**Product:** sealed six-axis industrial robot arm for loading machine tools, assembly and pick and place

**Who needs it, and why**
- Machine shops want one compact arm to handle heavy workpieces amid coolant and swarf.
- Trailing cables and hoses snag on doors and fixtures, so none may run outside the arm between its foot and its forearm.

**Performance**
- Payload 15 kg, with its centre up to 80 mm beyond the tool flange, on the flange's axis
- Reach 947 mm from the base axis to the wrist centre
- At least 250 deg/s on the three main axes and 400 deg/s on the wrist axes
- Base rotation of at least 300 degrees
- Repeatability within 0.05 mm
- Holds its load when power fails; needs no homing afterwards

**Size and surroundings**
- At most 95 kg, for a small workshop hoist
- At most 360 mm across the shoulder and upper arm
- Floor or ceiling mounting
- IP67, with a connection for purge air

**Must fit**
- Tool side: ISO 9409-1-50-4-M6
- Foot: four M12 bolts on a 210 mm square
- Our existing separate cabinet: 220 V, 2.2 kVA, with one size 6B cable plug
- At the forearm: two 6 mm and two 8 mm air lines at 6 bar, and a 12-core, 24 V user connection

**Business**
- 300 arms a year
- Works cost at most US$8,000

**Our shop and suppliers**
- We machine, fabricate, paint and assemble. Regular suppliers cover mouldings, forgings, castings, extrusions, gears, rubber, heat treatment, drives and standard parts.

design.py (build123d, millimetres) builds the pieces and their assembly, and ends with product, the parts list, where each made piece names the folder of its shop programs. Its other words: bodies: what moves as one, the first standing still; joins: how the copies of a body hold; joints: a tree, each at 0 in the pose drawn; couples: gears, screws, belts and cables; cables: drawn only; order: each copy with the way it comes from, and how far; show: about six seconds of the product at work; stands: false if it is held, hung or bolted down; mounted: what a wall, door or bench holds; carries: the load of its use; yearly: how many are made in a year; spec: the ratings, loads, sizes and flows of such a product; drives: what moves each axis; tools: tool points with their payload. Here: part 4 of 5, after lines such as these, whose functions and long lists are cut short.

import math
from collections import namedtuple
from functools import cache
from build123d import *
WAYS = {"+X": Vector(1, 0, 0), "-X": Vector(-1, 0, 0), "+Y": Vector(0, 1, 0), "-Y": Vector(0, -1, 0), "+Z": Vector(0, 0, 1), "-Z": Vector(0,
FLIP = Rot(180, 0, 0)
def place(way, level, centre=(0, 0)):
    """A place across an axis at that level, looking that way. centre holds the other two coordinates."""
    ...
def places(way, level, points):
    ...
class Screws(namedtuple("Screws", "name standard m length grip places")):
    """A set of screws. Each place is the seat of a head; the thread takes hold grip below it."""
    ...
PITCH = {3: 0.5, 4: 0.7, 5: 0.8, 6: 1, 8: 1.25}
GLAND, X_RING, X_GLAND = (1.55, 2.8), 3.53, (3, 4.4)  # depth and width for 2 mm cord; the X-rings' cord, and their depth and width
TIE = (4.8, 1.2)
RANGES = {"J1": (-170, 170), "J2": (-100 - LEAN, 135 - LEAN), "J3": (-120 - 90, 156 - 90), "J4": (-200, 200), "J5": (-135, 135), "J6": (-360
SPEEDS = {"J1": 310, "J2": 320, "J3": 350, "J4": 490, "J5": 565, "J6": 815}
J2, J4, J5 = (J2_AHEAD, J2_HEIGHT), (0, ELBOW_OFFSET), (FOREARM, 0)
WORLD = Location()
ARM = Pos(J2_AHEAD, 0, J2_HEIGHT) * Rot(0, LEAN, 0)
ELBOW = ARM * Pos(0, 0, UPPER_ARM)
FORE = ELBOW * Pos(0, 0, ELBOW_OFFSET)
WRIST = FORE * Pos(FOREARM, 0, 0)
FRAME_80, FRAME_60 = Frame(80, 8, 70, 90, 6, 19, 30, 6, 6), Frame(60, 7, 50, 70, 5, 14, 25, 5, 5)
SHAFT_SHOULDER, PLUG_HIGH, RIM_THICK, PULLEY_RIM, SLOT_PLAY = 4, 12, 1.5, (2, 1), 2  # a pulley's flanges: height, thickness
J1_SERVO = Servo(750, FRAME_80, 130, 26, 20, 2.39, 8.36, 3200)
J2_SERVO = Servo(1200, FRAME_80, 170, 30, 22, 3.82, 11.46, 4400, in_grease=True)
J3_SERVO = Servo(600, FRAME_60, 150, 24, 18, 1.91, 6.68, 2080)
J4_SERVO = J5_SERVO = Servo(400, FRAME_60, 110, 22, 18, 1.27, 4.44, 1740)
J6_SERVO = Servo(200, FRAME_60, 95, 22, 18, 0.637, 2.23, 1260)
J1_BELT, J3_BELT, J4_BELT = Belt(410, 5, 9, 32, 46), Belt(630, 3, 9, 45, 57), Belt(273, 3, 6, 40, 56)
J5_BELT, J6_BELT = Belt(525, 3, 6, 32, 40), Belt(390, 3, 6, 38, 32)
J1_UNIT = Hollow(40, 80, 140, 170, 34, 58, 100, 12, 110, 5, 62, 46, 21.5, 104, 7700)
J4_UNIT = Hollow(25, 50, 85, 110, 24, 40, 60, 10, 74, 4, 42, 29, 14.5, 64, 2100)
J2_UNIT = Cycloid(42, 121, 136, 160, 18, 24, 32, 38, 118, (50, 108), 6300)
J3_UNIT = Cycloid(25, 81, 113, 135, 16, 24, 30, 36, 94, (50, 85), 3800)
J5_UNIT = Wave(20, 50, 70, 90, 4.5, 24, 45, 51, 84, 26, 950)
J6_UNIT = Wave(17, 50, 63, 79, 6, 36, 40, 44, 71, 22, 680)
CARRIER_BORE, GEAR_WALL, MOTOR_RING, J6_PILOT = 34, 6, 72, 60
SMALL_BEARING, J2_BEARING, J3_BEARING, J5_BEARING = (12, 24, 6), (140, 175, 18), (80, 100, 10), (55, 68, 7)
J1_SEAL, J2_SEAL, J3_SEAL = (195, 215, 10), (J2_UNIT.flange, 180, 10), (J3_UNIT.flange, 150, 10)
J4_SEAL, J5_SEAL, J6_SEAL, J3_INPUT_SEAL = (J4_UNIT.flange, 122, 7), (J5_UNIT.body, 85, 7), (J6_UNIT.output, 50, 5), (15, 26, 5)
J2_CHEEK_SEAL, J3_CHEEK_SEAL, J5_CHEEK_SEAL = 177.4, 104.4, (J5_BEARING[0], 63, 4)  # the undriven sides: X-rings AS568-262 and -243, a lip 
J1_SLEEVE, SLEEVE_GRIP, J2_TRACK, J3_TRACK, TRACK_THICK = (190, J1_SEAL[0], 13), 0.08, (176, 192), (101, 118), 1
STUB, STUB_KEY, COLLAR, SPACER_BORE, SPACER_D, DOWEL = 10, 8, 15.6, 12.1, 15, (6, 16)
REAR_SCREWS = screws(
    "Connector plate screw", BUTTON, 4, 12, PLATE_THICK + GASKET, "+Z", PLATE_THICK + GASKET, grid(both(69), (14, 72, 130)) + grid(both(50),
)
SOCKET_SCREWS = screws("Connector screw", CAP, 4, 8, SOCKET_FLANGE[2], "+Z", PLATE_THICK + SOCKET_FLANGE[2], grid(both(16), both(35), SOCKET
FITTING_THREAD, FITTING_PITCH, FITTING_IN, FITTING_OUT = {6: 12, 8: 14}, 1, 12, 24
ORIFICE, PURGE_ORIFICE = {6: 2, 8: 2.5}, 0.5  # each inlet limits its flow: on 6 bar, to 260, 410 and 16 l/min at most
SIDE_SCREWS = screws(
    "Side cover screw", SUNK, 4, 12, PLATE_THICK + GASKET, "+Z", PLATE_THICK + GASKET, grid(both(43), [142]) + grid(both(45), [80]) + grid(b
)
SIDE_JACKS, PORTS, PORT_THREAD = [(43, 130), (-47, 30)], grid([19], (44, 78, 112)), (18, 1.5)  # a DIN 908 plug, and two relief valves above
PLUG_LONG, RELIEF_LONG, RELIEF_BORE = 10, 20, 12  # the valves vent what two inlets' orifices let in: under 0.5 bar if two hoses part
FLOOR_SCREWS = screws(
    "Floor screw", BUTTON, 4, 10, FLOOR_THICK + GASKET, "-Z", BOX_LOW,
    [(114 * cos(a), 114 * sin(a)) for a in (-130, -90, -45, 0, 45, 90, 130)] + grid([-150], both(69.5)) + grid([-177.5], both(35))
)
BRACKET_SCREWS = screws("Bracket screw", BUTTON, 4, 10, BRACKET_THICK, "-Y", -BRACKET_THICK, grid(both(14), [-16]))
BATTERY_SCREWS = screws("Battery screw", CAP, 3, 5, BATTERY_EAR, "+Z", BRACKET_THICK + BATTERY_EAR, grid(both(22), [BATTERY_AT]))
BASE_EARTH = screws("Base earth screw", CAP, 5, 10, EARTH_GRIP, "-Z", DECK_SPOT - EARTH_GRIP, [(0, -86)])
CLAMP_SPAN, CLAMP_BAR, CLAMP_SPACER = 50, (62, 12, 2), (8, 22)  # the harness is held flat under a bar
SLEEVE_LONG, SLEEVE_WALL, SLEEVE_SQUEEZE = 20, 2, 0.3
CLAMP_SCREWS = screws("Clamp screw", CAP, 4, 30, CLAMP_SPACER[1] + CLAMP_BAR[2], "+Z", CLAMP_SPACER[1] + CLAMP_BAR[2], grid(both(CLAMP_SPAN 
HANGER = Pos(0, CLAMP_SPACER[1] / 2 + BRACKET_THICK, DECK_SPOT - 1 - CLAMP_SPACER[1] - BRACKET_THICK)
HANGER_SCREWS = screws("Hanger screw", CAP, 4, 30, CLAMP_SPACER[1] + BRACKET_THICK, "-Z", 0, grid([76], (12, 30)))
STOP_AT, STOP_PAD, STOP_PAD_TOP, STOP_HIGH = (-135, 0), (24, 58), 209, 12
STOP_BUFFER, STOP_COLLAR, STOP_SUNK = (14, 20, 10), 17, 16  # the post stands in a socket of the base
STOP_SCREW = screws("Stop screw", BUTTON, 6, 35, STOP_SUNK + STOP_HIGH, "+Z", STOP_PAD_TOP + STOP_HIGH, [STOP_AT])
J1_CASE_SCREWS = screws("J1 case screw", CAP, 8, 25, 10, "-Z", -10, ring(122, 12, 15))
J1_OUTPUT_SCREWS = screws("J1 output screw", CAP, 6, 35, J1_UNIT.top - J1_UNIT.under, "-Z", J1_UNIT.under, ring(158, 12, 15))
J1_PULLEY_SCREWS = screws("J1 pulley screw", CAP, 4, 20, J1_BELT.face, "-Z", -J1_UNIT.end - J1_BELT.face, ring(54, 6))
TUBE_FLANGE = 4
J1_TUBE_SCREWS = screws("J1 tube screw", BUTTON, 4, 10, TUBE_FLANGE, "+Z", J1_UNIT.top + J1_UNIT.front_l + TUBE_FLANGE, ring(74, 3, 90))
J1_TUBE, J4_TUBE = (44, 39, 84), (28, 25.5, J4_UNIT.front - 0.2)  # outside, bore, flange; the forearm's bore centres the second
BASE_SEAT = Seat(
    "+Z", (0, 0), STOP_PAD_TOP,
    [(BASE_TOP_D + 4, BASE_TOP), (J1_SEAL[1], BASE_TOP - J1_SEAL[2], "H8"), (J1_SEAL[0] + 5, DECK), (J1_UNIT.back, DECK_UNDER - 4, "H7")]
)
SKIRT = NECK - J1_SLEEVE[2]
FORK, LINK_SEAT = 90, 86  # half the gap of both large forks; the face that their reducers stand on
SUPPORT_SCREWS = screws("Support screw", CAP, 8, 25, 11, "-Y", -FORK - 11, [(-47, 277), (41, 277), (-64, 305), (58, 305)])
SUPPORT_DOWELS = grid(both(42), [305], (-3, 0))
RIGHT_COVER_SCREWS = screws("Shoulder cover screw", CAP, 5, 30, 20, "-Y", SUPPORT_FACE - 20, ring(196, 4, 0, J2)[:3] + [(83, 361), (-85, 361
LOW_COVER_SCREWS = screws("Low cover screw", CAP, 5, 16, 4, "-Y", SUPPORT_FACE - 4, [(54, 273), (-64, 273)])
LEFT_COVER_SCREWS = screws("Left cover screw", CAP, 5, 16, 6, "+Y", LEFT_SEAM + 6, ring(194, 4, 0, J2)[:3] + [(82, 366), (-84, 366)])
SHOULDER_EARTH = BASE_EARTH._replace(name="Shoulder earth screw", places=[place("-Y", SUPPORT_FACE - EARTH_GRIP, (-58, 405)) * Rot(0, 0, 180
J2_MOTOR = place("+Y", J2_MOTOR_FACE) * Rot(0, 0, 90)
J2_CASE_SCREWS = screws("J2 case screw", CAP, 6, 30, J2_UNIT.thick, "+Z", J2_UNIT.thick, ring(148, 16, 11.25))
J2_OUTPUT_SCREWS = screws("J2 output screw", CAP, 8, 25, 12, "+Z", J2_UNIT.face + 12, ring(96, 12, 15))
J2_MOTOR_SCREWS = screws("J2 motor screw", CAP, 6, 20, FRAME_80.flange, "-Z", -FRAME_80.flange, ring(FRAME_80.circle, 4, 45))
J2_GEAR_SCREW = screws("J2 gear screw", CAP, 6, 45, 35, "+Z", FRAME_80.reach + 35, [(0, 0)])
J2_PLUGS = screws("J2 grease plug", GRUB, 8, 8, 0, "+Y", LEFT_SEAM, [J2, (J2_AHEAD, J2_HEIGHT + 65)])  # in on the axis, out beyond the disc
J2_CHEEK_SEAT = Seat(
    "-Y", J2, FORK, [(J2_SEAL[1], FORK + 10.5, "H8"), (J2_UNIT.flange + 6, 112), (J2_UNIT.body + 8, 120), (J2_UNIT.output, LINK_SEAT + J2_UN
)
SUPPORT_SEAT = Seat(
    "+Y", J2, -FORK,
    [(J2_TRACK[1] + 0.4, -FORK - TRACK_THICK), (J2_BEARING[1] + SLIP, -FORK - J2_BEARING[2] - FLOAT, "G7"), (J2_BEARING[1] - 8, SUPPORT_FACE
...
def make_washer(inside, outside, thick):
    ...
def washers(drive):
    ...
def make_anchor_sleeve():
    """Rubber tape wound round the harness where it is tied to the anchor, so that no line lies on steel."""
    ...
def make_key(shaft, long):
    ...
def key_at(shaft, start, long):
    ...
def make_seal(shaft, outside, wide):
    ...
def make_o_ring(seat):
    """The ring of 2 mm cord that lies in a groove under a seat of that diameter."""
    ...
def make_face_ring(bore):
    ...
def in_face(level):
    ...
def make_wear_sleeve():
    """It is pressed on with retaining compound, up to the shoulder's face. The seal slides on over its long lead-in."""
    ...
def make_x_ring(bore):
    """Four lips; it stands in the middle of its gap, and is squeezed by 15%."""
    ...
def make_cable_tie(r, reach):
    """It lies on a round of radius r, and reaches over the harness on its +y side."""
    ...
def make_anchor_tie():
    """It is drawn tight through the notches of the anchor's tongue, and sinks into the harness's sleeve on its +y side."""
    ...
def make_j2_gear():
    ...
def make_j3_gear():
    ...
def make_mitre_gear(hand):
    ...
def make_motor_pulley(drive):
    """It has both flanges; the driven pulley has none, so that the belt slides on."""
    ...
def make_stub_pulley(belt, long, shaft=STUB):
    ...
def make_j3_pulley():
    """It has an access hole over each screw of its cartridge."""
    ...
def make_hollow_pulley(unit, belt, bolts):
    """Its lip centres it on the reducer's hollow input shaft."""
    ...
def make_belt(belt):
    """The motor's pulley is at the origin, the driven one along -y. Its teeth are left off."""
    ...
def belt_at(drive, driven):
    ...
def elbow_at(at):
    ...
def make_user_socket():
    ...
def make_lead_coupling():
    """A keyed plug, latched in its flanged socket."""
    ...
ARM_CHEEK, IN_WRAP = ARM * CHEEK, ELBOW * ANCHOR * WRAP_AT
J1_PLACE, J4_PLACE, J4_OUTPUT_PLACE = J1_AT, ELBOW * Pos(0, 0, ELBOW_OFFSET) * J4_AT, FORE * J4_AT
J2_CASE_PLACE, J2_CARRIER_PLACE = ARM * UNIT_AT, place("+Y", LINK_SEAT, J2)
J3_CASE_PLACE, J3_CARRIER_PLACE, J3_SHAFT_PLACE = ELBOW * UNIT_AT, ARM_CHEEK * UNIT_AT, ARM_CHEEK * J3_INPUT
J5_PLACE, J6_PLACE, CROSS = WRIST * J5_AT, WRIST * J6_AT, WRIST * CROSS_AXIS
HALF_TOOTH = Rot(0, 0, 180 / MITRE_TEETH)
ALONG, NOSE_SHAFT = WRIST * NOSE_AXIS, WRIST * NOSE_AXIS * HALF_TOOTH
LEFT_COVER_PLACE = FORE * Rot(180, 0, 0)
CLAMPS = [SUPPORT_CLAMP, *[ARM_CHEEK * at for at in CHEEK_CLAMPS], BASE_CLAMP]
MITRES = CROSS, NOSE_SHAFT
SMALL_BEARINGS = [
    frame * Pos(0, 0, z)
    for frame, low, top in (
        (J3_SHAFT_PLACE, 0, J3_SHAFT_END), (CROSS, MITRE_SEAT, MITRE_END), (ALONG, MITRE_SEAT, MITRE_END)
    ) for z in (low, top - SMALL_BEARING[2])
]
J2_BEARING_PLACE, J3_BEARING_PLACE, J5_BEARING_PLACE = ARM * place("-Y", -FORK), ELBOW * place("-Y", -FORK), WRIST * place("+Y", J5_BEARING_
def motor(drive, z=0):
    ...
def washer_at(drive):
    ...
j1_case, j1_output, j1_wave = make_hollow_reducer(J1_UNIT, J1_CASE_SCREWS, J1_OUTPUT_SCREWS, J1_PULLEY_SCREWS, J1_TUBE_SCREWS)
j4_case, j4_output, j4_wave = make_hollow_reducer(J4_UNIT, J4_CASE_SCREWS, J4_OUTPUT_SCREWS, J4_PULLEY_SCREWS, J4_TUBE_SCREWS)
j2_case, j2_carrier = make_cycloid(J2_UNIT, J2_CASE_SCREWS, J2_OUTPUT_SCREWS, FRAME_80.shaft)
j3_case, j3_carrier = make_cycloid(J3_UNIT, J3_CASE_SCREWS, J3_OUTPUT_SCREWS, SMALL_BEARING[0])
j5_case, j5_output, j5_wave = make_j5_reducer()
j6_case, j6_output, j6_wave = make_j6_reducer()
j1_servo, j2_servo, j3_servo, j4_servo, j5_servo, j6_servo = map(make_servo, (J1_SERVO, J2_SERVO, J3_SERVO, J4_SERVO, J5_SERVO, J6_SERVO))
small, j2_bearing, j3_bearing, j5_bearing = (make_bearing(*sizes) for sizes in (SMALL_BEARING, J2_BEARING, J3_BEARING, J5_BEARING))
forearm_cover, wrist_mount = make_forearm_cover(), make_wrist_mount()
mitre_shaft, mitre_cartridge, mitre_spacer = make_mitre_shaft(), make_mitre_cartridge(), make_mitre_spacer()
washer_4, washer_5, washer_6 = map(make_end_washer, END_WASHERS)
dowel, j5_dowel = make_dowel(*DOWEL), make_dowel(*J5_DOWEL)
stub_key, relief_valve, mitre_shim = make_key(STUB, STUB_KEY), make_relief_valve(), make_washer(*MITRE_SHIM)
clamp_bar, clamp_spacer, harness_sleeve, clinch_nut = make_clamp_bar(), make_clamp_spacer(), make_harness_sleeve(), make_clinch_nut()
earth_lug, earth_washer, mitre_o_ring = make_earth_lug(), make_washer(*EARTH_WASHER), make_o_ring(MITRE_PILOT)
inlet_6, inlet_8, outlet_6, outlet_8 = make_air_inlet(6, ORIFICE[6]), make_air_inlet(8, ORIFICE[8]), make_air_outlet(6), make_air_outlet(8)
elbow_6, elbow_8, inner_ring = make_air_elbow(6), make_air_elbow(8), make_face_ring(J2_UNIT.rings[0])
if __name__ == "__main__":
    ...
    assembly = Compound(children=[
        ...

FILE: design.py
        place("+Z", STOP_PAD_TOP, STOP_AT) * make_j1_stop(),  # J1 stop-1
        place("+Z", STOP_PAD_TOP, STOP_AT) * make_washer(*STOP_BUFFER),  # Stop buffer-1
        *fitted(STOP_SCREW),  # Stop screw

        J1_PLACE * j1_case,  # J1 circular spline-1
        J1_PLACE * j1_output,  # J1 flexspline-1
        J1_PLACE * j1_wave,  # J1 wave generator-1
        J1_PLACE * Pos(0, 0, -J1_UNIT.back_l / 2) * make_o_ring(J1_UNIT.back),  # J1 O-ring-1
        place("+Z", BASE_SEAT.steps[1][1]) * make_seal(*J1_SEAL),  # J1 seal-1
        place("+Z", SKIRT) * make_wear_sleeve(),  # J1 wear sleeve-1
        *fitted(J1_CASE_SCREWS, J1_PLACE),  # J1 case screw
        *fitted(J1_OUTPUT_SCREWS, J1_PLACE),  # J1 output screw
        J1_PLACE * Pos(0, 0, J1_UNIT.top + J1_UNIT.front_l) * make_j1_tube(),  # J1 guide tube-1
        *fitted(J1_TUBE_SCREWS, J1_PLACE),  # J1 tube screw
        J1_PLACE * Pos(0, 0, -J1_UNIT.end) * FLIP * make_hollow_pulley(J1_UNIT, J1_BELT, J1_PULLEY_SCREWS),  # J1 driven pulley-1
        *fitted(J1_PULLEY_SCREWS, J1_PLACE),  # J1 pulley screw
        motor(J1_DRIVE) * j1_servo[0],  # J1 motor stator-1
        motor(J1_DRIVE) * j1_servo[1],  # J1 motor rotor-1
        motor(J1_DRIVE) * j1_servo[2],  # J1 brake-1
        motor(J1_DRIVE) * j1_servo[3],  # J1 encoder-1
        J1_DRIVE.frame * J1_DRIVE.mount * make_j1_mount(),  # J1 motor mount-1
        *fitted(motor_screws(J1_DRIVE), motor(J1_DRIVE)),  # J1 motor screw
        *washers(J1_DRIVE),  # J1 mount washer
        *fitted(J1_DRIVE.bolts, J1_DRIVE.frame * J1_DRIVE.mount),  # J1 mount screw
        motor(J1_DRIVE, SHAFT_SHOULDER) * make_motor_pulley(J1_DRIVE),  # J1 motor pulley-1
        washer_at(J1_DRIVE) * washer_6,  # End washer M6-1
        *fitted(end_screw(J1_DRIVE), motor(J1_DRIVE)),  # J1 end screw
        belt_at(J1_DRIVE, J1_PLACE) * make_belt(J1_BELT),  # J1 belt-1

        WORLD * make_shoulder(),  # Shoulder-1
        WORLD * make_shoulder_support(),  # Shoulder support-1
        *fitted(SUPPORT_SCREWS),  # Support screw
        *[at * dowel for at in places("-Y", DOWEL[1] / 2 - FORK, SUPPORT_DOWELS)],  # Dowel
        WORLD * make_right_shoulder_cover(),  # Right shoulder cover-1
        *fitted(RIGHT_COVER_SCREWS),  # Shoulder cover screw
        *fitted(LOW_COVER_SCREWS),  # Low cover screw
        WORLD * make_left_shoulder_cover(),  # Left shoulder cover-1
        *fitted(LEFT_COVER_SCREWS),  # Left cover screw
        *[at * Pos(0, 0, CLAMP_SPACER[1]) * clamp_bar for at in CLAMPS],  # Clamp bar
        *[at * Pos(0, 0, CLAMP_SPACER[1] / 2) * harness_sleeve for at in CLAMPS],  # Harness sleeve
        *[at * foot * clamp_spacer for at in CLAMPS for foot in CLAMP_SCREWS.mouths],  # Clamp spacer
        *[HANGER * foot * clamp_spacer for foot in HANGER_SCREWS.mouths],  # Clamp spacer
        *[screw for at in CLAMPS for screw in fitted(CLAMP_SCREWS, at)],  # Clamp screw

        J2_CASE_PLACE * j2_case,  # J2 reducer case-1
        J2_CARRIER_PLACE * j2_carrier,  # J2 carrier-1
        *[at * in_face(u.face) * inner_ring for at, u in ((J2_CARRIER_PLACE, J2_UNIT), (J3_CARRIER_PLACE, J3_UNIT))],  # Inner carrier O-ring
        J2_CARRIER_PLACE * in_face(J2_UNIT.face) * make_face_ring(J2_UNIT.rings[1]),  # J2 carrier O-ring-1
        ARM * J2_MOTOR * make_j2_gear(),  # J2 input gear-1
        J2_CASE_PLACE * Pos(0, 0, -6) * make_o_ring(J2_UNIT.body),  # J2 O-ring-1
        place("-Y", J2_CHEEK_SEAT.steps[0][1], J2) * make_seal(*J2_SEAL),  # J2 seal-1
        *fitted(J2_CASE_SCREWS, J2_CASE_PLACE),  # J2 case screw
        *fitted(J2_OUTPUT_SCREWS, J2_CARRIER_PLACE),  # J2 output screw
        *fitted(J2_PLUGS),  # J2 grease plug
        ARM * J2_MOTOR * j2_servo[0],  # J2 motor stator-1
        ARM * J2_MOTOR * j2_servo[1],  # J2 motor rotor-1
        ARM * J2_MOTOR * j2_servo[2],  # J2 brake-1
        ARM * J2_MOTOR * j2_servo[3],  # J2 encoder-1
        ARM * J2_MOTOR * in_face(0) * make_face_ring(MOTOR_RING),  # J2 motor O-ring-1
        *fitted(J2_MOTOR_SCREWS, ARM * J2_MOTOR),  # J2 motor screw
        *fitted(J2_GEAR_SCREW, ARM * J2_MOTOR),  # J2 gear screw
        J2_BEARING_PLACE * j2_bearing[0],  # J2 bearing inner ring-1
        J2_BEARING_PLACE * j2_bearing[1],  # J2 bearing outer ring-1
        ARM * place("+Y", -FORK) * make_x_ring(J2_CHEEK_SEAL),  # J2 cheek seal-1

        place("+Y", SUPPORT_SEAT.steps[0][1], J2) * make_seal_track(*J2_TRACK),  # J2 seal track-1
        ARM * place("-Y", J2_TIE[0]) * make_cable_tie(FRAME_80.side / 2 - 3, J2_TIE[1]),  # J2 cable tie-1

        ARM * make_upper_arm(),  # Upper arm-1
        ARM * make_arm_cheek(),  # Arm cheek-1
        *fitted(CHEEK_SCREWS, ARM_CHEEK),  # Cheek screw
        *[ARM_CHEEK * at * dowel for at in places("-Y", SPLIT + DOWEL[1] / 2, CHEEK_DOWELS)],  # Dowel
        ARM_CHEEK * COUPLING_AT * make_lead_coupling(),  # J3 lead coupling-1
        *fitted(COUPLING_SCREWS, ARM_CHEEK * COUPLING_AT),  # Coupling screw
        ARM_CHEEK * make_right_arm_cover(),  # Right arm cover-1
        *fitted(RIGHT_ARM_SCREWS, ARM_CHEEK),  # Right arm cover screw
        ARM_CHEEK * make_left_arm_cover(),  # Left arm cover-1
        *fitted(LEFT_ARM_SCREWS, ARM_CHEEK),  # Left arm cover screw

        J3_CASE_PLACE * j3_case,  # J3 reducer case-1
        J3_CARRIER_PLACE * j3_carrier,  # J3 carrier-1
        J3_CARRIER_PLACE * in_face(J3_UNIT.face) * make_face_ring(J3_UNIT.rings[1]),  # J3 carrier O-ring-1
        J3_SHAFT_PLACE * make_j3_gear(),  # J3 input gear-1
        *fitted(J3_GEAR_SCREW, J3_SHAFT_PLACE),  # J3 gear screw
        J3_CASE_PLACE * Pos(0, 0, -6) * make_o_ring(J3_UNIT.body),  # J3 O-ring-1
        ELBOW * place("-Y", J3_CHEEK_SEAT.steps[0][1]) * make_seal(*J3_SEAL),  # J3 seal-1
        *fitted(J3_CASE_SCREWS, J3_CASE_PLACE),  # J3 case screw
        *fitted(J3_OUTPUT_SCREWS, J3_CARRIER_PLACE),  # J3 output screw
        *fitted(J3_INLET, ARM_CHEEK),  # J3 grease inlet plug
        *fitted(J3_OUTLET, ELBOW),  # J3 grease outlet plug
        J3_SHAFT_PLACE * make_j3_cartridge(),  # J3 cartridge-1
        J3_SHAFT_PLACE * Pos(0, 0, J3_GLAND_AT) * make_o_ring(J3_BORE),  # J3 input O-ring-1
        J3_SHAFT_PLACE * Pos(0, 0, 1 - J3_COLLAR) * make_seal(*J3_INPUT_SEAL),  # J3 input seal-1
        *fitted(J3_CARTRIDGE_SCREWS, J3_SHAFT_PLACE),  # J3 cartridge screw
        J3_SHAFT_PLACE * make_j3_shaft(),  # J3 input shaft-1
        J3_SHAFT_PLACE * Pos(0, 0, SMALL_BEARING[2]) * make_j3_spacer(),  # J3 spacer-1
        J3_SHAFT_PLACE * key_at(SMALL_BEARING[0], *J3_KEYS[0]) * make_key(SMALL_BEARING[0], J3_GEAR_KEY),  # Gear key-1
        J3_SHAFT_PLACE * key_at(SMALL_BEARING[0], *J3_KEYS[1]) * make_key(SMALL_BEARING[0], J3_PULLEY_KEY),  # Pulley key-1
        *[at * small[0] for at in SMALL_BEARINGS],  # Shaft bearing inner ring
        *[at * small[1] for at in SMALL_BEARINGS],  # Shaft bearing outer ring
        J3_SHAFT_PLACE * Pos(0, 0, J3_SHAFT_END) * make_j3_pulley(),  # J3 driven pulley-1
        J3_SHAFT_PLACE * Pos(0, 0, J3_SHAFT_END + PULLEY_LONG) * washer_4,  # End washer M4-1
        *fitted(J3_STUB_SCREW, J3_SHAFT_PLACE),  # J3 pulley screw
        motor(J3_DRIVE) * j3_servo[0],  # J3 motor stator-1
        motor(J3_DRIVE) * j3_servo[1],  # J3 motor rotor-1
        motor(J3_DRIVE) * j3_servo[2],  # J3 brake-1
        motor(J3_DRIVE) * j3_servo[3],  # J3 encoder-1
        J3_DRIVE.frame * J3_DRIVE.mount * make_j3_mount(),  # J3 motor mount-1
        *fitted(motor_screws(J3_DRIVE), motor(J3_DRIVE)),  # J3 motor screw
        *washers(J3_DRIVE),  # J3 mount washer
        *fitted(J3_DRIVE.bolts, J3_DRIVE.frame * J3_DRIVE.mount),  # J3 mount screw
        motor(J3_DRIVE, SHAFT_SHOULDER) * make_motor_pulley(J3_DRIVE),  # J3 motor pulley-1
        washer_at(J3_DRIVE) * washer_5,  # End washer M5-1
        *fitted(end_screw(J3_DRIVE), motor(J3_DRIVE)),  # J3 end screw
        belt_at(J3_DRIVE, J3_SHAFT_PLACE) * make_belt(J3_BELT),  # J3 belt-1
        J3_BEARING_PLACE * j3_bearing[0],  # J3 bearing inner ring-1
        J3_BEARING_PLACE * j3_bearing[1],  # J3 bearing outer ring-1
        ELBOW * place("+Y", CHEEK_LAND) * make_x_ring(J3_CHEEK_SEAL),  # J3 cheek seal-1
        ELBOW * place("+Y", CHEEK_SEAT.steps[0][1]) * make_seal_track(*J3_TRACK),  # J3 seal track-1

        ELBOW * make_elbow(),  # Elbow housing-1
        ELBOW * make_elbow_cover(),  # Elbow cover-1
        *fitted(ELBOW_COVER_SCREWS, ELBOW),  # Elbow cover screw
        ELBOW * ANCHOR * make_harness_anchor(),  # Harness anchor-1
        *fitted(ANCHOR_SCREWS, ELBOW * ANCHOR),  # Anchor screw
        ELBOW * ANCHOR * WRAP_AT * make_anchor_sleeve(),  # Anchor sleeve-1
        ELBOW * ANCHOR * place("-Y", ANCHOR_TIE) * make_anchor_tie(),  # J3 cable tie-1

        J4_PLACE * j4_case,  # J4 circular spline-1
        J4_OUTPUT_PLACE * j4_output,  # J4 flexspline-1
        J4_PLACE * j4_wave,  # J4 wave generator-1
        J4_PLACE * Pos(0, 0, -J4_UNIT.back_l / 2) * make_o_ring(J4_UNIT.back),  # J4 O-ring-1
        ELBOW * place("+X", J4_SEAT.steps[0][1], J4) * make_seal(*J4_SEAL),  # J4 seal-1
        *fitted(J4_CASE_SCREWS, J4_PLACE),  # J4 case screw
        *fitted(J4_OUTPUT_SCREWS, J4_OUTPUT_PLACE),  # J4 output screw
        J4_OUTPUT_PLACE * Pos(0, 0, J4_UNIT.top + J4_UNIT.front_l) * make_j4_tube(),  # J4 guide tube-1
        *fitted(J4_TUBE_SCREWS, J4_OUTPUT_PLACE),  # J4 tube screw
        J4_OUTPUT_PLACE * Pos(0, 0, J4_UNIT.top + J4_UNIT.front_l + TUBE_FLANGE + TONGUE / 2) * make_cable_tie(J4_TUBE[0] / 2, 12),  # J4 cable tie-1
        J4_PLACE * Pos(0, 0, -J4_UNIT.end) * FLIP * make_hollow_pulley(J4_UNIT, J4_BELT, J4_PULLEY_SCREWS),  # J4 driven pulley-1
        *fitted(J4_PULLEY_SCREWS, J4_PLACE),  # J4 pulley screw
        motor(J4_DRIVE) * j4_servo[0],  # J4 motor stator-1
        motor(J4_DRIVE) * j4_servo[1],  # J4 motor rotor-1
        motor(J4_DRIVE) * j4_servo[2],  # J4 brake-1
        motor(J4_DRIVE) * j4_servo[3],  # J4 encoder-1
        J4_DRIVE.frame * J4_DRIVE.mount * make_j4_mount(),  # J4 motor mount-1
        *fitted(motor_screws(J4_DRIVE), motor(J4_DRIVE)),  # J4 motor screw
        *washers(J4_DRIVE),  # J4 mount washer
        *fitted(J4_DRIVE.bolts, J4_DRIVE.frame * J4_DRIVE.mount),  # J4 mount screw
        motor(J4_DRIVE, SHAFT_SHOULDER) * make_motor_pulley(J4_DRIVE),  # J4 motor pulley-1
        washer_at(J4_DRIVE) * washer_5,  # End washer M5-2
        *fitted(end_screw(J4_DRIVE), motor(J4_DRIVE)),  # J4 end screw
        belt_at(J4_DRIVE, J4_PLACE) * make_belt(J4_BELT),  # J4 belt-1

        FORE * make_forearm(),  # Forearm-1
        FORE * forearm_cover,  # Forearm cover-1
        LEFT_COVER_PLACE * forearm_cover,  # Forearm cover-2
        *fitted(FORE_SCREWS["-Y"], FORE),  # Right forearm cover screw
        *fitted(FORE_SCREWS["+Y"], FORE),  # Left forearm cover screw
        *fitted(ROOT_SCREWS["-Y"], FORE),  # Right root screw
        *fitted(ROOT_SCREWS["+Y"], FORE),  # Left root screw
        *fitted(JACK_SCREWS["-Y"], FORE),  # Right sealing screw
        *fitted(JACK_SCREWS["+Y"], FORE),  # Left sealing screw
        *[FORE * at * outlet_6 for at in places("+Z", PORT_SEAT, OUTLETS_6)],  # Air outlet 6
        *[FORE * at * outlet_8 for at in places("+Z", PORT_SEAT, OUTLETS_8)],  # Air outlet 8
        *[FORE * elbow_at(at) * elbow_6 for at in OUTLETS_6],  # Air elbow 6
        *[FORE * elbow_at(at) * elbow_8 for at in OUTLETS_8],  # Air elbow 8
        FORE * place("+X", TROUGH_END, USER_AT) * make_user_socket(),  # User connector-1

        J5_PLACE * j5_case,  # J5 circular spline-1
        J5_PLACE * j5_output,  # J5 flexspline-1
        J5_PLACE * j5_wave,  # J5 wave generator-1
        J5_PLACE * Pos(0, 0, J5_GLAND_AT) * make_o_ring(J5_UNIT.body),  # J5 O-ring-1
        WRIST * place("-Y", WRIST_RIGHT_SEAT.steps[0][1]) * make_seal(*J5_SEAL),  # J5 seal-1
        *fitted(J5_CASE_SCREWS, J5_PLACE),  # J5 case screw
        *fitted(J5_OUTPUT_SCREWS, J5_PLACE),  # J5 output screw
        *[J5_PLACE * at * Pos(0, 0, J5_OUTPUT_SCREWS.grip - J5_DOWEL[1]) * j5_dowel for at in J5_DOWELS],  # J5 dowel
        J5_PLACE * FLIP * Pos(0, 0, J5_SHOULDER) * make_stub_pulley(J5_BELT, J5_PULLEY_LONG),  # J5 driven pulley-1
        J5_PLACE * FLIP * Pos(0, 0, J5_SHOULDER + J5_PULLEY_LONG) * washer_4,  # End washer M4-2
        *fitted(J5_STUB_SCREW, J5_PLACE * FLIP),  # J5 pulley screw
        motor(J5_DRIVE) * j5_servo[0],  # J5 motor stator-1
        motor(J5_DRIVE) * j5_servo[1],  # J5 motor rotor-1
        motor(J5_DRIVE) * j5_servo[2],  # J5 brake-1
        motor(J5_DRIVE) * j5_servo[3],  # J5 encoder-1
        J5_DRIVE.frame * J5_DRIVE.mount * wrist_mount,  # Wrist motor mount-1
        *fitted(motor_screws(J5_DRIVE), motor(J5_DRIVE)),  # J5 motor screw
        *washers(J5_DRIVE),  # J5 mount washer
        *fitted(J5_DRIVE.bolts, J5_DRIVE.frame * J5_DRIVE.mount),  # J5 mount screw
        motor(J5_DRIVE, SHAFT_SHOULDER) * make_motor_pulley(J5_DRIVE),  # J5 motor pulley-1
        washer_at(J5_DRIVE) * washer_5,  # End washer M5-3
        *fitted(end_screw(J5_DRIVE), motor(J5_DRIVE)),  # J5 end screw
        belt_at(J5_DRIVE, J5_PLACE) * make_belt(J5_BELT),  # J5 belt-1
        J5_BEARING_PLACE * j5_bearing[0],  # J5 bearing inner ring-1
        J5_BEARING_PLACE * j5_bearing[1],  # J5 bearing outer ring-1
        WRIST * place("-Y", J5_BEARING_SEAT.steps[0][1]) * make_seal(*J5_CHEEK_SEAL),  # J5 cheek seal-1

        WRIST * make_wrist(),  # Wrist housing-1
        *fitted(WRIST_PLUGS, WRIST),  # Wrist grease plug
        *[at * mitre_cartridge for at in (CROSS, ALONG)],  # Mitre cartridge
        *[at * Pos(0, 0, MITRE_GLAND_AT) * mitre_o_ring for at in (CROSS, ALONG)],  # Mitre O-ring
        *[at * mitre_shaft for at in MITRES],  # Mitre shaft
        *[at * key_at(STUB, *key) * stub_key for at in MITRES for key in MITRE_KEYS],  # Stub key
        *[at * Pos(0, 0, MITRE_COLLAR - MITRE_SHIM[2]) * mitre_shim for at in MITRES],  # Mitre shim
        CROSS * make_mitre_gear(1),  # Right-hand mitre gear-1
        NOSE_SHAFT * make_mitre_gear(-1),  # Left-hand mitre gear-1
        CROSS * Pos(0, 0, MITRE_FRONT - RIM_THICK) * washer_4,  # End washer M4-3
        NOSE_SHAFT * Pos(0, 0, MITRE_FRONT - RIM_THICK) * washer_4,  # End washer M4-4
        *[screw for at in MITRES for screw in fitted(MITRE_GEAR_SCREW, at)],  # Mitre gear screw
        *[at * Pos(0, 0, MITRE_SEAT + SMALL_BEARING[2]) * mitre_spacer for at in (CROSS, ALONG)],  # Mitre spacer
        *[screw for at in (CROSS, ALONG) for screw in fitted(MITRE_SCREWS, at)],  # Mitre screw
        CROSS * Pos(0, 0, MITRE_END) * make_stub_pulley(J6_BELT, MITRE_STUB),  # J6 driven pulley-1
        CROSS * Pos(0, 0, MITRE_END + MITRE_STUB) * washer_4,  # End washer M4-5
        *fitted(J6_STUB_SCREW, CROSS),  # J6 pulley screw
        motor(J6_DRIVE) * j6_servo[0],  # J6 motor stator-1
        motor(J6_DRIVE) * j6_servo[1],  # J6 motor rotor-1
        motor(J6_DRIVE) * j6_servo[2],  # J6 brake-1
        motor(J6_DRIVE) * j6_servo[3],  # J6 encoder-1
        J6_DRIVE.frame * J6_DRIVE.mount * wrist_mount,  # Wrist motor mount-2
        *fitted(motor_screws(J6_DRIVE), motor(J6_DRIVE)),  # J6 motor screw
        *washers(J6_DRIVE),  # J6 mount washer
        *fitted(J6_DRIVE.bolts, J6_DRIVE.frame * J6_DRIVE.mount),  # J6 mount screw
        motor(J6_DRIVE, SHAFT_SHOULDER) * make_motor_pulley(J6_DRIVE),  # J6 motor pulley-1
        washer_at(J6_DRIVE) * washer_5,  # End washer M5-4
        *fitted(end_screw(J6_DRIVE), motor(J6_DRIVE)),  # J6 end screw
        belt_at(J6_DRIVE, CROSS) * make_belt(J6_BELT),  # J6 belt-1
        J6_PLACE * j6_case,  # J6 circular spline-1
        J6_PLACE * j6_output,  # J6 flexspline-1
        J6_PLACE * HALF_TOOTH * j6_wave,  # J6 wave generator-1
        J6_PLACE * Pos(0, 0, J6_UNIT.long - 2.5 - J6_SEAL[2]) * make_seal(*J6_SEAL),  # J6 seal-1
        *fitted(J6_CASE_SCREWS, J6_PLACE),  # J6 case screw
        *fitted(J6_GEAR_SCREW, J6_PLACE),  # J6 wave generator screw
        WRIST * FLANGE_AT * make_tool_flange(),  # Tool flange-1
        *fitted(FLANGE_SCREWS, WRIST * FLANGE_AT),  # Flange screw
    ])


# ================================================================ Product

YELLOW, BLACK, STEEL = "#ffc20e paint", "#1e1e20 paint", "zinc steel"
CASTING, BAR, PLATE = "aluminium A356", "aluminium 6061-T6", "mild steel S235"
MADE = [
    (CASTING, BLACK, ["Base"]),
    (
        CASTING, YELLOW,
        ["Shoulder", "Shoulder support", "Right shoulder cover", "Left shoulder cover", "Upper arm", "Arm cheek", "Right arm cover", "Left arm cover"]
    ),
    (CASTING, YELLOW, ["Elbow housing", "Elbow cover", "Forearm", "Forearm cover", "Wrist housing"]),
    (BAR, BLACK, ["Connector plate", "Side cover"]),
    (BAR, "aluminium", ["J3 cartridge", "Clamp spacer"]),
    (BAR, "anodised aluminium", ["Mitre cartridge"]),
    (PLATE, STEEL, ["J1 motor mount", "J3 motor mount", "J4 motor mount", "Wrist motor mount"]),
    (PLATE, STEEL, ["Floor plate", "Battery bracket", "Harness hanger", "Harness anchor"]),
    ("steel DC01", STEEL, ["Clamp bar", *[f"End washer M{m}" for m in END_WASHERS]]),
    ("stainless spring steel 301", "stainless steel", ["J2 seal track", "J3 seal track"]),
    ("rubber NBR", "black rubber", ["Floor gasket", "Rear gasket", "Side gasket"]),
    ("acetal (POM)", "white plastic", ["J1 guide tube", "J4 guide tube"]),
    ("alloy steel 42CrMo4", YELLOW, ["J1 stop"]),
    ("free-cutting steel 11SMnPb30", "blackened steel", ["J3 spacer", "Mitre spacer"]),
    ("alloy steel 42CrMo4", "steel", ["J3 input shaft", "Mitre shaft"]),
    ("alloy steel 42CrMo4", "blackened steel", ["Tool flange"]),
]
SERVOS = {"J1": J1_SERVO, "J2": J2_SERVO, "J3": J3_SERVO, "J4": J4_SERVO, "J5": J5_SERVO, "J6": J6_SERVO}
SERVO_PARTS = {"motor stator": (0.55, "#2b2b2e paint"), "motor rotor": (0.22, "steel"), "brake": (0.19, "aluminium"), "encoder": (0.04, "#b3261e plastic")}
WAVE_PARTS, CYCLOID_PARTS = ("circular spline", "flexspline", "wave generator"), ("reducer case", "carrier", "input gear")
# Every screw goes in with thread locker. It also seals the threads that pass through a wall: J2 motor, J3 cartridge, J5 case, grease plugs,
# main connector, the forearm covers' sealing screws. It is not drawn
BLACK_SCREWS = [
    FLOOR_SCREWS, REAR_SCREWS, SIDE_SCREWS, BRACKET_SCREWS, BATTERY_SCREWS, SUPPORT_SCREWS, RIGHT_COVER_SCREWS,
    LEFT_COVER_SCREWS, CLAMP_SCREWS, HANGER_SCREWS, CHEEK_SCREWS, COUPLING_SCREWS, ELBOW_COVER_SCREWS, ANCHOR_SCREWS,
    J1_CASE_SCREWS, J1_OUTPUT_SCREWS, J1_PULLEY_SCREWS, J1_TUBE_SCREWS, J2_CASE_SCREWS, J2_OUTPUT_SCREWS, J2_MOTOR_SCREWS, J2_GEAR_SCREW, J2_PLUGS,
    J3_CASE_SCREWS, J3_OUTPUT_SCREWS, J3_CARTRIDGE_SCREWS, J3_INLET, J3_OUTLET, J3_STUB_SCREW, J3_GEAR_SCREW,
    J4_CASE_SCREWS, J4_OUTPUT_SCREWS, J4_PULLEY_SCREWS, J4_TUBE_SCREWS,
    J5_CASE_SCREWS, J5_OUTPUT_SCREWS, J5_STUB_SCREW, J6_STUB_SCREW, J6_GEAR_SCREW, MITRE_SCREWS, MITRE_GEAR_SCREW, FLANGE_SCREWS,
    *FORE_SCREWS.values(), *ROOT_SCREWS.values(), *[bolts for d in DRIVES for bolts in (d.bolts, motor_screws(d), end_screw(d))],
]
PAINTED_SCREWS = [STOP_SCREW, LOW_COVER_SCREWS, RIGHT_ARM_SCREWS, LEFT_ARM_SCREWS, J6_CASE_SCREWS, WRIST_PLUGS, *JACK_SCREWS.values()]


def each(name, count, first=1):
    return [f"{name}-{first + k}" for k in range(count)]


def all_of(*items):
    """Copies by name: a set of screws gives all of its own, a piece's name its only one."""
    out = []
    for item in items:
        if isinstance(item, Screws):
            out += each(item.name, len(item.places))
        elif isinstance(item, list):
            out += item
        else:
            out.append(item if item.rpartition("-")[2].isdigit() or item[0] == "@" else f"{item}-1")
    return out


def xyz(at):
    return [round(v, 3) for v in at.position]


def toward(frame, way="+Z"):
    return [round(v, 6) for v in (frame * Pos(*WAYS[way])).position - frame.position]


def tapped(*sets):
    return [{"male": False, "d": b.m, "pitch": PITCH[b.m], "from": xyz(at), "to": xyz(at * Pos(0, 0, -b.thread))} for b in sets for at in b.mouths]


def male(d, pitch, long):
    return [{"male": True, "d": d, "pitch": pitch, "from": [0, 0, 0], "to": [0, 0, -long]}]


def bought(name, material, finish, grams, threads=None):
    return {"bought": name, "material": material, "finish": finish, "grams": round(grams, 1), **({"threads": threads} if threads else {})}


def reducer(axis, name, parts, grams, threads, finish="steel"):
    split = (0.37, 0.6, 0.03) if parts == CYCLOID_PARTS else (0.66, 0.2, 0.14) if axis in ("J5", "J6") else (0.4, 0.41, 0.19)
    shares = zip(parts, split, (finish, "blackened steel", "steel"), threads)
    return {f"{axis} {part}": bought(name, "steel", look, grams * share, tapped(*bolts)) for part, share, look, bolts in shares}


def pulley(belt, teeth, form, bore, steel=True):
    """A catalogue pulley with hobbed teeth, bored to order."""
    material, finish, density = ("steel C45", "blackened steel", 7.85) if steel else ("aluminium 7075-T6", "anodised aluminium", 2.8)
    grams = density * math.pi / 4 * (belt.outside(teeth) ** 2 - bore**2) * (belt.face + 3) / 1000
    return bought(f"timing pulley {belt.pitch}GT, {teeth} teeth, for a {belt.width} mm belt, {form}", material, finish, grams)


def mount_of(drive):
    return {"J5": "Wrist motor mount-1", "J6": "Wrist motor mount-2"}.get(drive.axis, f"{drive.axis} motor mount-1")

def pieces():
    out = {name: {"folder": name.lower().replace(" ", "_"), "material": material, "finish": finish} for material, finish, names in MADE for name in names}
    for sets, finish in ((BLACK_SCREWS, "blackened steel"), (PAINTED_SCREWS, YELLOW), ([SOCKET_SCREWS, BASE_EARTH, SHOULDER_EARTH], STEEL)):
        out |= {b.name: {"bought": f"{b.standard} M{b.m}x{b.length}", "finish": finish} for b in sets}
    for axis, servo in SERVOS.items():
        f = servo.frame
        name = f"{axis} AC servo motor 220 V {servo.watts} W, 6500 rpm max, {f.side} frame, short shaft, with 24 V brake and 20-bit absolute encoder"
        name += ", with oil seal" * servo.in_grease
        end = [{"male": False, "d": f.end_m, "pitch": PITCH[f.end_m], "from": [0, 0, f.reach], "to": [0, 0, f.reach - 13]}]
        out |= {
            f"{axis} {part}": bought(name, "steel", look, servo.grams * share, end if part == "motor rotor" else None)
            for part, (share, look) in SERVO_PARTS.items()
        }
    for axis, u, sets in (
        ("J1", J1_UNIT, ([J1_CASE_SCREWS], [J1_TUBE_SCREWS], [J1_PULLEY_SCREWS])), ("J4", J4_UNIT, ([J4_CASE_SCREWS], [J4_TUBE_SCREWS], [J4_PULLEY_SCREWS]))
    ):
        out |= reducer(axis, f"hollow-shaft strain wave reducer, size {u.size}, {u.ratio}:1, with crossed-roller bearing", WAVE_PARTS, u.grams, sets)
    for axis, u, bolts in (("J2", J2_UNIT, J2_OUTPUT_SCREWS), ("J3", J3_UNIT, J3_OUTPUT_SCREWS)):
        out |= reducer(axis, f"cycloidal reducer, size {u.size}, {u.ratio}:1, with angular-contact main bearings", CYCLOID_PARTS, u.grams, ([], [bolts], []))
    out |= reducer(
        "J5", f"strain wave reducer with input shaft, size {J5_UNIT.size}, {J5_UNIT.ratio}:1, high-torque series, with crossed-roller bearing and dowel holes",
        WAVE_PARTS, J5_UNIT.grams, ([], [J5_OUTPUT_SCREWS], [J5_STUB_SCREW.on(FLIP)])
    )
    out |= reducer(
        "J6", f"strain wave reducer, size {J6_UNIT.size}, {J6_UNIT.ratio}:1, high-torque series, with crossed-roller bearing", WAVE_PARTS, J6_UNIT.grams,
        ([], [FLANGE_SCREWS.on(Pos(0, 0, J6_UNIT.long))], []), YELLOW
    )
    for axis, sizes, grams in zip(RANGES, (J1_SEAL, J2_SEAL, J3_SEAL, J4_SEAL, J5_SEAL, J6_SEAL), (110, 90, 60, 30, 20, 7)):
        out[f"{axis} seal"] = bought("radial shaft seal {}x{}x{} NBR".format(*sizes), "rubber NBR", "black rubber", grams)
    out["J5 cheek seal"] = bought("radial shaft seal {}x{}x{} NBR".format(*J5_CHEEK_SEAL), "rubber NBR", "black rubber", 7)
    out["J3 input seal"] = bought("radial shaft seal {}x{}x{} FKM".format(*J3_INPUT_SEAL), "rubber FKM", "black rubber", 3)
    for axis, inside in (("J2", J2_CHEEK_SEAL), ("J3", J3_CHEEK_SEAL)):
        out[f"{axis} cheek seal"] = bought(f"X-ring {inside}x{X_RING} NBR", "rubber NBR", "black rubber", inside * 0.04)
    seats = {"J1": J1_UNIT.back, "J2": J2_UNIT.body, "J3": J3_UNIT.body, "J3 input": J3_BORE, "J4": J4_UNIT.back, "J5": J5_UNIT.body, "Mitre": MITRE_PILOT}
    out |= {f"{name} O-ring": {"bought": f"ORING {seat - 4}x2"} for name, seat in seats.items()}
    faces = {"Inner carrier": J2_UNIT.rings[0], "J2 carrier": J2_UNIT.rings[1], "J3 carrier": J3_UNIT.rings[1], "J2 motor": MOTOR_RING}
    out |= {f"{name} O-ring": {"bought": f"ORING {inside}x2"} for name, inside in faces.items()}
    out |= {
        f"{axis} cable tie": bought(f"cable tie {TIE[0]}x{long}", "nylon PA66", "black plastic", long / 150)
        for axis, long in (("J2", 360), ("J3", 160), ("J4", 160))
    }
    for axis, number, sizes, grams in (
        ("J2", 61828, J2_BEARING, 990), ("J3", 61816, J3_BEARING, 150), ("J5", 61711, J5_BEARING, 50), ("Shaft", 61901, SMALL_BEARING, 11)
    ):
        out |= {
            f"{axis} bearing {part} ring": bought("sealed ball bearing {}-2RS {}x{}x{}".format(number, *sizes), "bearing steel 100Cr6", "steel", grams * share)
            for part, share in (("inner", 0.45), ("outer", 0.55))
        }
    for d in DRIVES:
        belt, shaft = d.belt, d.servo.frame.shaft
        out[f"{d.axis} belt"] = bought(
            f"high-torque timing belt {belt.length}-{belt.pitch}GT-{belt.width}, glass cord", "rubber CR", "black rubber",
            belt.length * belt.width * belt.pitch / 1200
        )
        out[f"{d.axis} motor pulley"] = pulley(belt, belt.motor_teeth, f"two flanges, {shaft} H7 bore with keyway", shaft)
        out[f"{d.axis} mount washer"] = {"bought": f"ISO7089 M{d.bolts.m}"}
    for axis, belt, u, bolts in (("J1", J1_BELT, J1_UNIT, J1_PULLEY_SCREWS), ("J4", J4_BELT, J4_UNIT, J4_PULLEY_SCREWS)):
        form = f"no flanges, {u.bore} bore with recess and {len(bolts.places)} bolt holes"
        out[f"{axis} driven pulley"] = pulley(belt, belt.driven_teeth, form, u.bore, steel=False)
    access = f" and {len(J3_CARTRIDGE_SCREWS.places)} access holes"
    for axis, belt, shaft, more in (("J3", J3_BELT, SMALL_BEARING[0], access), ("J5", J5_BELT, STUB, ""), ("J6", J6_BELT, STUB, "")):
        out[f"{axis} driven pulley"] = pulley(belt, belt.driven_teeth, f"no flanges, {shaft} H7 bore with keyway{more}", shaft)
    out["J3 driven pulley"]["grams"] = round(7.85 * make_j3_pulley().volume / 1000, 1)  # as drilled
    for hand in ("Right", "Left"):
        out[f"{hand}-hand mitre gear"] = bought(
            f"ground spiral mitre gear, module {MITRE_MODULE}, {MITRE_TEETH} teeth, {hand.lower()} hand, hardened, {STUB} H7 bore with keyway",
            "alloy steel 42CrMo4", "steel", 26
        )
    for size, m in FITTING_THREAD.items():
        out[f"Air inlet {size}"] = bought(
            f"bulkhead push-in union for {size} mm tube, M{m}x1, with O-ring and {ORIFICE[size]} mm flow restrictor", "brass", "nickel", 3 * size,
            male(m, FITTING_PITCH, FITTING_IN)
        )
        out[f"Air outlet {size}"] = bought(
            f"push-in male connector for {size} mm tube, M{PORT_M}x1, with O-ring and inner hexagon", "brass", YELLOW, 1.7 * size,
            male(PORT_M, FITTING_PITCH, PORT_SCREWED)
        )
        out[f"Air elbow {size}"] = bought(
            f"push-in swivel elbow for {size} mm tube, M{PORT_M}x1 taper, with sealant", "brass", "nickel", 2 * size, male(PORT_M, FITTING_PITCH, PORT_SCREWED + 1)
        )
    return out | {
        "Purge inlet": out["Air inlet 6"] | {
            "bought": f"bulkhead push-in union for 6 mm tube, M12x1, with O-ring, check valve and {PURGE_ORIFICE} mm restrictor"
        },
        "Relief valve": bought(
            f"pressure relief vent valve M18x1.5, opens at 0.2 bar, {RELIEF_BORE} mm bore, IP67, with captive NBR seal", "stainless steel 304",
            "stainless steel", 36, male(*PORT_THREAD, RELIEF_LONG)
        ),
        "Stop buffer": bought("polyurethane buffer bush {}x{}x{}, 90 Shore A".format(*STOP_BUFFER), "polyurethane rubber", YELLOW, 2),
        "J1 wear sleeve": bought("seal wear sleeve {}x{}x{}, hardened, plunge-ground".format(*J1_SLEEVE), "stainless steel 420", "steel", 150),
        "Mitre shim": bought("shim washer DIN 988 {}x{}x{}".format(*MITRE_SHIM), "spring steel", "steel", 0.2),
        "J3 lead coupling": bought("keyed, latching panel coupling, 4 x 20 A and 8 x 3 A, 250 V", "nylon PA66", "black plastic", 22),
        "Dowel": {"bought": "ISO2338 {}x{}".format(*DOWEL)},
        "J5 dowel": bought("hardened dowel pin ISO 8734 {}m6x{}".format(*J5_DOWEL), "bearing steel 100Cr6", "steel", 2.1),
        "Stub key": bought(f"parallel key DIN 6885 A 3x3x{STUB_KEY}", "steel C45", "steel", 0.5),
        "Gear key": bought(f"parallel key DIN 6885 A 4x4x{J3_GEAR_KEY}", "steel C45", "steel", 1.6),
        "Pulley key": bought(f"parallel key DIN 6885 A 4x4x{J3_PULLEY_KEY}", "steel C45", "steel", 1.4),
        "Port plug": bought("screw plug DIN 908 M18x1.5 with captive NBR seal", "stainless steel 304", "stainless steel", 30, male(*PORT_THREAD, PLUG_LONG)),
        "Main connector": bought(
            "heavy-duty panel connector, size 6B, high-density crimp insert, 55 x 10 A and PE, 250 V, with gasket and lever", "aluminium", "#c9ccd0 paint", 210
        ),
        "User connector": bought("12-pin M12 panel socket 30 V 1.5 A, M16x1.5, with O-ring and cap", "brass", "black plastic", 24, male(*USER_THREAD, 9)),
        "Battery box": bought("encoder battery box 3.6 V 8 Ah, primary lithium cells with diode and fuse", "ABS", "black plastic", 110),
        "Harness sleeve": bought("wrap-round cable sleeve, EPDM tape 20x2", "rubber EPDM", "black rubber", 6),
        "Anchor sleeve": bought(f"wrap-round cable sleeve, EPDM tape {WRAP_LONG}x{SLEEVE_WALL}", "rubber EPDM", "black rubber", 5),
        "Clinch nut": {"bought": "CLINCH M4"},
        "Earth washer": bought("serrated lock washer DIN 6798 A 5.3", "spring steel", STEEL, 0.3),
        "Earth lug": bought("ring cable lug M5, 2.5 mm2", "copper", "tin", 2),
    }


def inner(k):
    return each("Shaft bearing inner ring", 2, 2 * k + 1)


def outer(k):
    return each("Shaft bearing outer ring", 2, 2 * k + 1)


def servo_case(axis):
    return all_of(*[f"{axis} {part}" for part in SERVO_PARTS if part != "motor rotor"])


def mount_washers(d):
    return each(f"{d.axis} mount washer", len(d.bolts.places))


def standing(d):
    """What of a belt drive stands still on its link."""
    return all_of(servo_case(d.axis), mount_of(d), motor_screws(d), d.bolts, mount_washers(d), f"{d.axis} belt")


def end_washer(d):
    return "End washer M6-1" if d is J1_DRIVE else f"End washer M5-{DRIVES.index(d)}"


def mitre_gear(k):
    """Key, shim, gear, washer and screw on the inner end of a mitre shaft."""
    return all_of(f"Stub key-{2 * k - 1}", f"Mitre shim-{k}", f"{('Right', 'Left')[k - 1]}-hand mitre gear", f"End washer M4-{k + 2}", f"Mitre gear screw-{k}")


def clamp(k):
    return [f"Harness sleeve-{k + 1}", f"Clamp bar-{k + 1}", *each("Clamp spacer", 2, 2 * k + 1), *each("Clamp screw", 2, 2 * k + 1)]


BODIES = {
    "base": all_of("Base", "J1 circular spline", standing(J1_DRIVE)),
    "shoulder": all_of(
        "Shoulder", "Shoulder support", SUPPORT_SCREWS, each("Dowel", 2), "Right shoulder cover", RIGHT_COVER_SCREWS,
        LOW_COVER_SCREWS, "Left shoulder cover", LEFT_COVER_SCREWS, clamp(0),
        "J1 flexspline", J1_OUTPUT_SCREWS, "J1 guide tube", J1_TUBE_SCREWS, "J2 carrier", J2_OUTPUT_SCREWS, J2_PLUGS, "J2 seal", "J2 bearing outer ring",
        "J1 wear sleeve", "J2 seal track", "J2 carrier O-ring", "Inner carrier O-ring-1", "Earth lug-2", "Earth washer-2", SHOULDER_EARTH),
    "upper arm": all_of(
        "Upper arm", "Arm cheek", CHEEK_SCREWS, each("Dowel", 2, 3), "Right arm cover", RIGHT_ARM_SCREWS, "Left arm cover", LEFT_ARM_SCREWS, clamp(1), clamp(2),
        "J2 reducer case", "J2 O-ring", J2_CASE_SCREWS, servo_case("J2"), J2_MOTOR_SCREWS, "J2 motor O-ring",
        "J2 bearing inner ring", "J2 cheek seal", "J2 cable tie",
        "J3 carrier", "J3 carrier O-ring", "Inner carrier O-ring-2", J3_OUTPUT_SCREWS, J3_INLET, "J3 seal", "J3 seal track", "J3 bearing outer ring",
        "J3 cartridge", "J3 input O-ring", "J3 input seal", J3_CARTRIDGE_SCREWS, outer(0), standing(J3_DRIVE), "J3 lead coupling", COUPLING_SCREWS),
    "elbow": all_of(
        "Elbow housing", "Elbow cover", ELBOW_COVER_SCREWS, "J3 reducer case", "J3 O-ring", J3_CASE_SCREWS,
        J3_OUTLET, "J3 bearing inner ring", "J3 cheek seal", "Harness anchor", ANCHOR_SCREWS, "Anchor sleeve", "J3 cable tie",
        "J4 circular spline", "J4 O-ring", "J4 seal", J4_CASE_SCREWS, standing(J4_DRIVE)),
    "forearm": all_of(
        "Forearm", each("Forearm cover", 2), *FORE_SCREWS.values(), *ROOT_SCREWS.values(), *JACK_SCREWS.values(),
        each("Air outlet 6", 2), each("Air outlet 8", 2), each("Air elbow 6", 2), each("Air elbow 8", 2), "User connector",
        "J4 flexspline", J4_OUTPUT_SCREWS, "J4 guide tube", J4_TUBE_SCREWS, "J4 cable tie",
        "J5 circular spline", "J5 O-ring", "J5 cheek seal", J5_CASE_SCREWS, standing(J5_DRIVE), standing(J6_DRIVE), "J5 bearing outer ring"),
    "wrist": all_of(
        "Wrist housing", WRIST_PLUGS, "J5 flexspline", J5_OUTPUT_SCREWS, each("J5 dowel", len(J5_DOWELS)), "J5 seal", "J5 bearing inner ring",
        each("Mitre cartridge", 2), each("Mitre screw", 12), outer(1), outer(2),
        each("Mitre O-ring", 2), "J6 circular spline", J6_CASE_SCREWS, "J6 seal"),
    "flange": all_of("Tool flange", "J6 flexspline", FLANGE_SCREWS),
    "J1 input": all_of("J1 wave generator", "J1 driven pulley", J1_PULLEY_SCREWS),
    "J2 rotor": all_of("J2 motor rotor", "J2 input gear", J2_GEAR_SCREW),
    "J3 input": all_of(
        "J3 input shaft", "J3 input gear", "Gear key", J3_GEAR_SCREW, inner(0), "J3 spacer", "Pulley key", "J3 driven pulley", "End washer M4-1", J3_STUB_SCREW),
    "J4 input": all_of("J4 wave generator", "J4 driven pulley", J4_PULLEY_SCREWS),
    "J5 input": all_of("J5 wave generator", "J5 driven pulley", "End washer M4-2", J5_STUB_SCREW),
    "J6 cross shaft": all_of("Mitre shaft-1", mitre_gear(1), inner(1), "Mitre spacer-1", "Stub key-2", "J6 driven pulley", "End washer M4-5", J6_STUB_SCREW),
    "J6 input": all_of("Mitre shaft-2", mitre_gear(2), inner(2), "Mitre spacer-2", "Stub key-4", "J6 wave generator", J6_GEAR_SCREW),
    **{f"{d.axis} rotor": all_of(f"{d.axis} motor rotor", f"{d.axis} motor pulley", end_washer(d), end_screw(d)) for d in DRIVES},
}


def hinge(name, on, moves, at):
    return {
        "name": name, "type": "hinge", "on": on, "moves": moves, "at": xyz(at), "axis": toward(at), **({"range": list(RANGES[name])} if name in RANGES else {})
    }


JOINTS = [
    hinge("J1", "base", "shoulder", J1_PLACE),
    hinge("J2", "shoulder", "upper arm", J2_CASE_PLACE),
    hinge("J3", "upper arm", "elbow", J3_CASE_PLACE),
    hinge("J4", "elbow", "forearm", J4_PLACE),
    hinge("J5", "forearm", "wrist", J5_PLACE),
    hinge("J6", "wrist", "flange", J6_PLACE),
    *[hinge(name, on, name, at) for name, on, at in (
        ("J1 input", "base", J1_PLACE), ("J2 rotor", "upper arm", ARM * J2_MOTOR), ("J3 input", "upper arm", J3_SHAFT_PLACE), ("J4 input", "elbow", J4_PLACE),
        ("J5 input", "forearm", J5_PLACE * FLIP), ("J6 cross shaft", "wrist", CROSS), ("J6 input", "wrist", ALONG),
    )],
    *[hinge(f"{d.axis} rotor", d.link, f"{d.axis} rotor", motor(d)) for d in DRIVES],
]
# J3's motor stands on the carrier's side, so its reducer gives one less than its ratio
REDUCTIONS = {"J1": J1_UNIT.ratio, "J2": J2_UNIT.ratio, "J3": J3_UNIT.ratio - 1, "J4": J4_UNIT.ratio, "J5": J5_UNIT.ratio, "J6": J6_UNIT.ratio}
# Turning J5 also turns the J6 motor, by the angle of J5 times the belt's ratio. The controller makes up for it; the couples leave it out
COUPLES = [
    *[
        {
            "follows": f"{axis} input", "drive": axis, "ratio": way * REDUCTIONS[axis],
            "between": all_of(f"{axis} wave generator", f"{axis} flexspline"), "unit": True
        }
        for axis, way in (("J1", -1), ("J4", -1), ("J5", 1), ("J6", -1))
    ],
    {"follows": "J2 rotor", "drive": "J2", "ratio": -REDUCTIONS["J2"], "between": all_of("J2 input gear", "J2 reducer case"), "unit": True},
    {"follows": "J3 input", "drive": "J3", "ratio": -REDUCTIONS["J3"], "between": all_of("J3 input gear", "J3 reducer case"), "unit": True},
    {"follows": "J6 cross shaft", "drive": "J6 input", "ratio": -1, "between": all_of("Right-hand mitre gear", "Left-hand mitre gear")},
    *[
        {
            "follows": f"{d.axis} rotor", "drive": "J6 cross shaft" if d is J6_DRIVE else f"{d.axis} input",
            "between": all_of(f"{d.axis} motor pulley", f"{d.axis} driven pulley"), "belt": f"{d.axis} belt-1"
        }
        for d in DRIVES
    ],
]
# The cast covers, the support, the cheek, the mitre cartridges and the J4 to J6 flanges are bedded on liquid sealant, which is not drawn
# The outer rings of the three cheek bearings float in their seats, so the reducers alone locate the links.
JOINS = [
    *[all_of(f"{axis} cable tie", anchor) + ["tie"] for axis, anchor in (("J2", "J2 brake"), ("J3", "Harness anchor"), ("J4", "J4 guide tube"))],
    all_of("J3 cable tie", "Anchor sleeve") + ["tie"],
    *[
        all_of(*pair) + ["press"]
        for pair in (("J5 cheek seal", "Forearm"), ("J1 wear sleeve", "Shoulder"), ("J3 input seal", "J3 cartridge"), ("J3 driven pulley", "J3 input shaft"))
    ],
    *[all_of(f"{axis} seal track", cheek) + ["glue"] for axis, cheek in (("J2", "Shoulder support"), ("J3", "Arm cheek"))],
    *[[nut, "Harness hanger-1", "press"] for nut in each("Clinch nut", 2)],
    *[[pin, "Wrist housing-1", "press"] for pin in each("J5 dowel", len(J5_DOWELS))],
    *[
        all_of(f"{axis} seal", seat) + ["press"]
        for axis, seat in zip(RANGES, ("Base", "Shoulder", "Upper arm", "Elbow housing", "Wrist housing", "J6 circular spline"))
    ],
    *[all_of(f"{axis} bearing inner ring", hub) + ["press"] for axis, hub in (("J2", "Upper arm"), ("J3", "Elbow housing"), ("J5", "Mitre cartridge-1"))],
    *[[copy, shaft, "press"] for k, shaft in enumerate(all_of("J3 input shaft", each("Mitre shaft", 2))) for copy in inner(k)],
    *[[copy, seat, "press"] for k, seat in enumerate(all_of("J3 cartridge", each("Mitre cartridge", 2))) for copy in outer(k)],
]
EFFICIENCY = {"J1": 0.75, "J2": 0.85, "J3": 0.82, "J4": 0.7, "J5": 0.7, "J6": 0.68}
REDUCER_LIMITS = {"J1": (268, 675), "J2": (412, 1029), "J3": (245, 612), "J4": (51, 127), "J5": (33, 73), "J6": (21, 44)}  # rated and peak, N m
BELT_RATIOS = {d.axis: d.belt.ratio for d in DRIVES}
BELT_TENSION = 20  # N on each mm of a belt's width: the working tension of 3GT; J1's 5GT bears more
BELT_CAPS = {d.axis: BELT_TENSION * d.belt.width * d.belt.motor_teeth * d.belt.pitch / 2000 / math.pi for d in DRIVES}  # set in the drives, N m


def drive_of(axis):
    gain = REDUCTIONS[axis] * BELT_RATIOS.get(axis, 1) * EFFICIENCY[axis]
    torques = SERVOS[axis].rated, min(SERVOS[axis].peak, BELT_CAPS.get(axis, SERVOS[axis].peak))
    rated, peak = (int(min(torque * gain, limit)) for torque, limit in zip(torques, REDUCER_LIMITS[axis]))
    return {
        "joint": axis, "by": all_of(f"{axis} motor stator", f"{axis} motor rotor"), "rated": rated, "peak": peak,
        "speed": SPEEDS[axis], "brake": True, **({"with": "J5"} if axis == "J6" else {})
    }


def put(frame, way, travel, *items):
    """One step for each item: it comes from that way of the frame."""
    return [{"put": all_of(item), "from": toward(frame, way), "travel": travel} for item in items]


def steer(frame, moves, *items):
    """One step for each item, whose way out is several moves (way, length) of the frame."""
    return [{"put": all_of(item), "path": [[round(v * long, 3) for v in toward(frame, way)] for way, long in moves]} for item in items]


def group(name, first, *steps):
    return [{"group": name, "steps": [{"put": all_of(first)}, *[step for part in steps for step in part]]}]


def laid_in(copy, how):
    return [{"put": all_of(copy), "in_place": how}]


def unit(axis, parts):
    return all_of(*[f"{axis} {part}" for part in parts])


def bearing(axis):
    return unit(axis, ("bearing inner ring", "bearing outer ring"))


def motor_group(d):
    at = motor(d)
    return group(
        f"{d.axis} motor", mount_of(d), put(at, "-Z", 40, unit(d.axis, SERVO_PARTS)), put(at, "-Z", 20, motor_screws(d)),
        put(at, "+Z", 35, f"{d.axis} motor pulley", end_washer(d), end_screw(d)))


def motor_in(d, way, travel, lift=0):
    # The endless belt goes in hung between the flanges of the motor's pulley, slides over the plain driven one, and is drawn tight by the mount.
    name = f"@{d.axis} motor"
    way_in = steer(motor(d), [("+Y", lift), (way, travel)], name) if lift else put(motor(d), way, travel, name)
    return way_in + put(motor(d), way, travel, mount_washers(d), d.bolts) + laid_in(f"{d.axis} belt", "wound")


def cartridge(name, k, at, housing, shaft, spacer, o_ring, *more):
    rings = list(map(list, zip(inner(k), outer(k))))
    return group(
        name, housing, laid_in(o_ring, "opened"), put(at, "-Z", 18, rings[0]), put(at, "+Z", 40, spacer, rings[1]), put(at, "-Z", 70, shaft), *more)


def mitre_cartridge_group(name, k, *more):
    at, (key, *gear) = MITRES[k - 1], mitre_gear(k)
    return cartridge(
        name, k, at, f"Mitre cartridge-{k}", f"Mitre shaft-{k}", f"Mitre spacer-{k}", f"Mitre O-ring-{k}",
        put(at, "-Z", 15, gear[0]), put(at, "+X", 6, key, f"Stub key-{2 * k}"), put(at, "-Z", 15, *gear[1:]), *more)
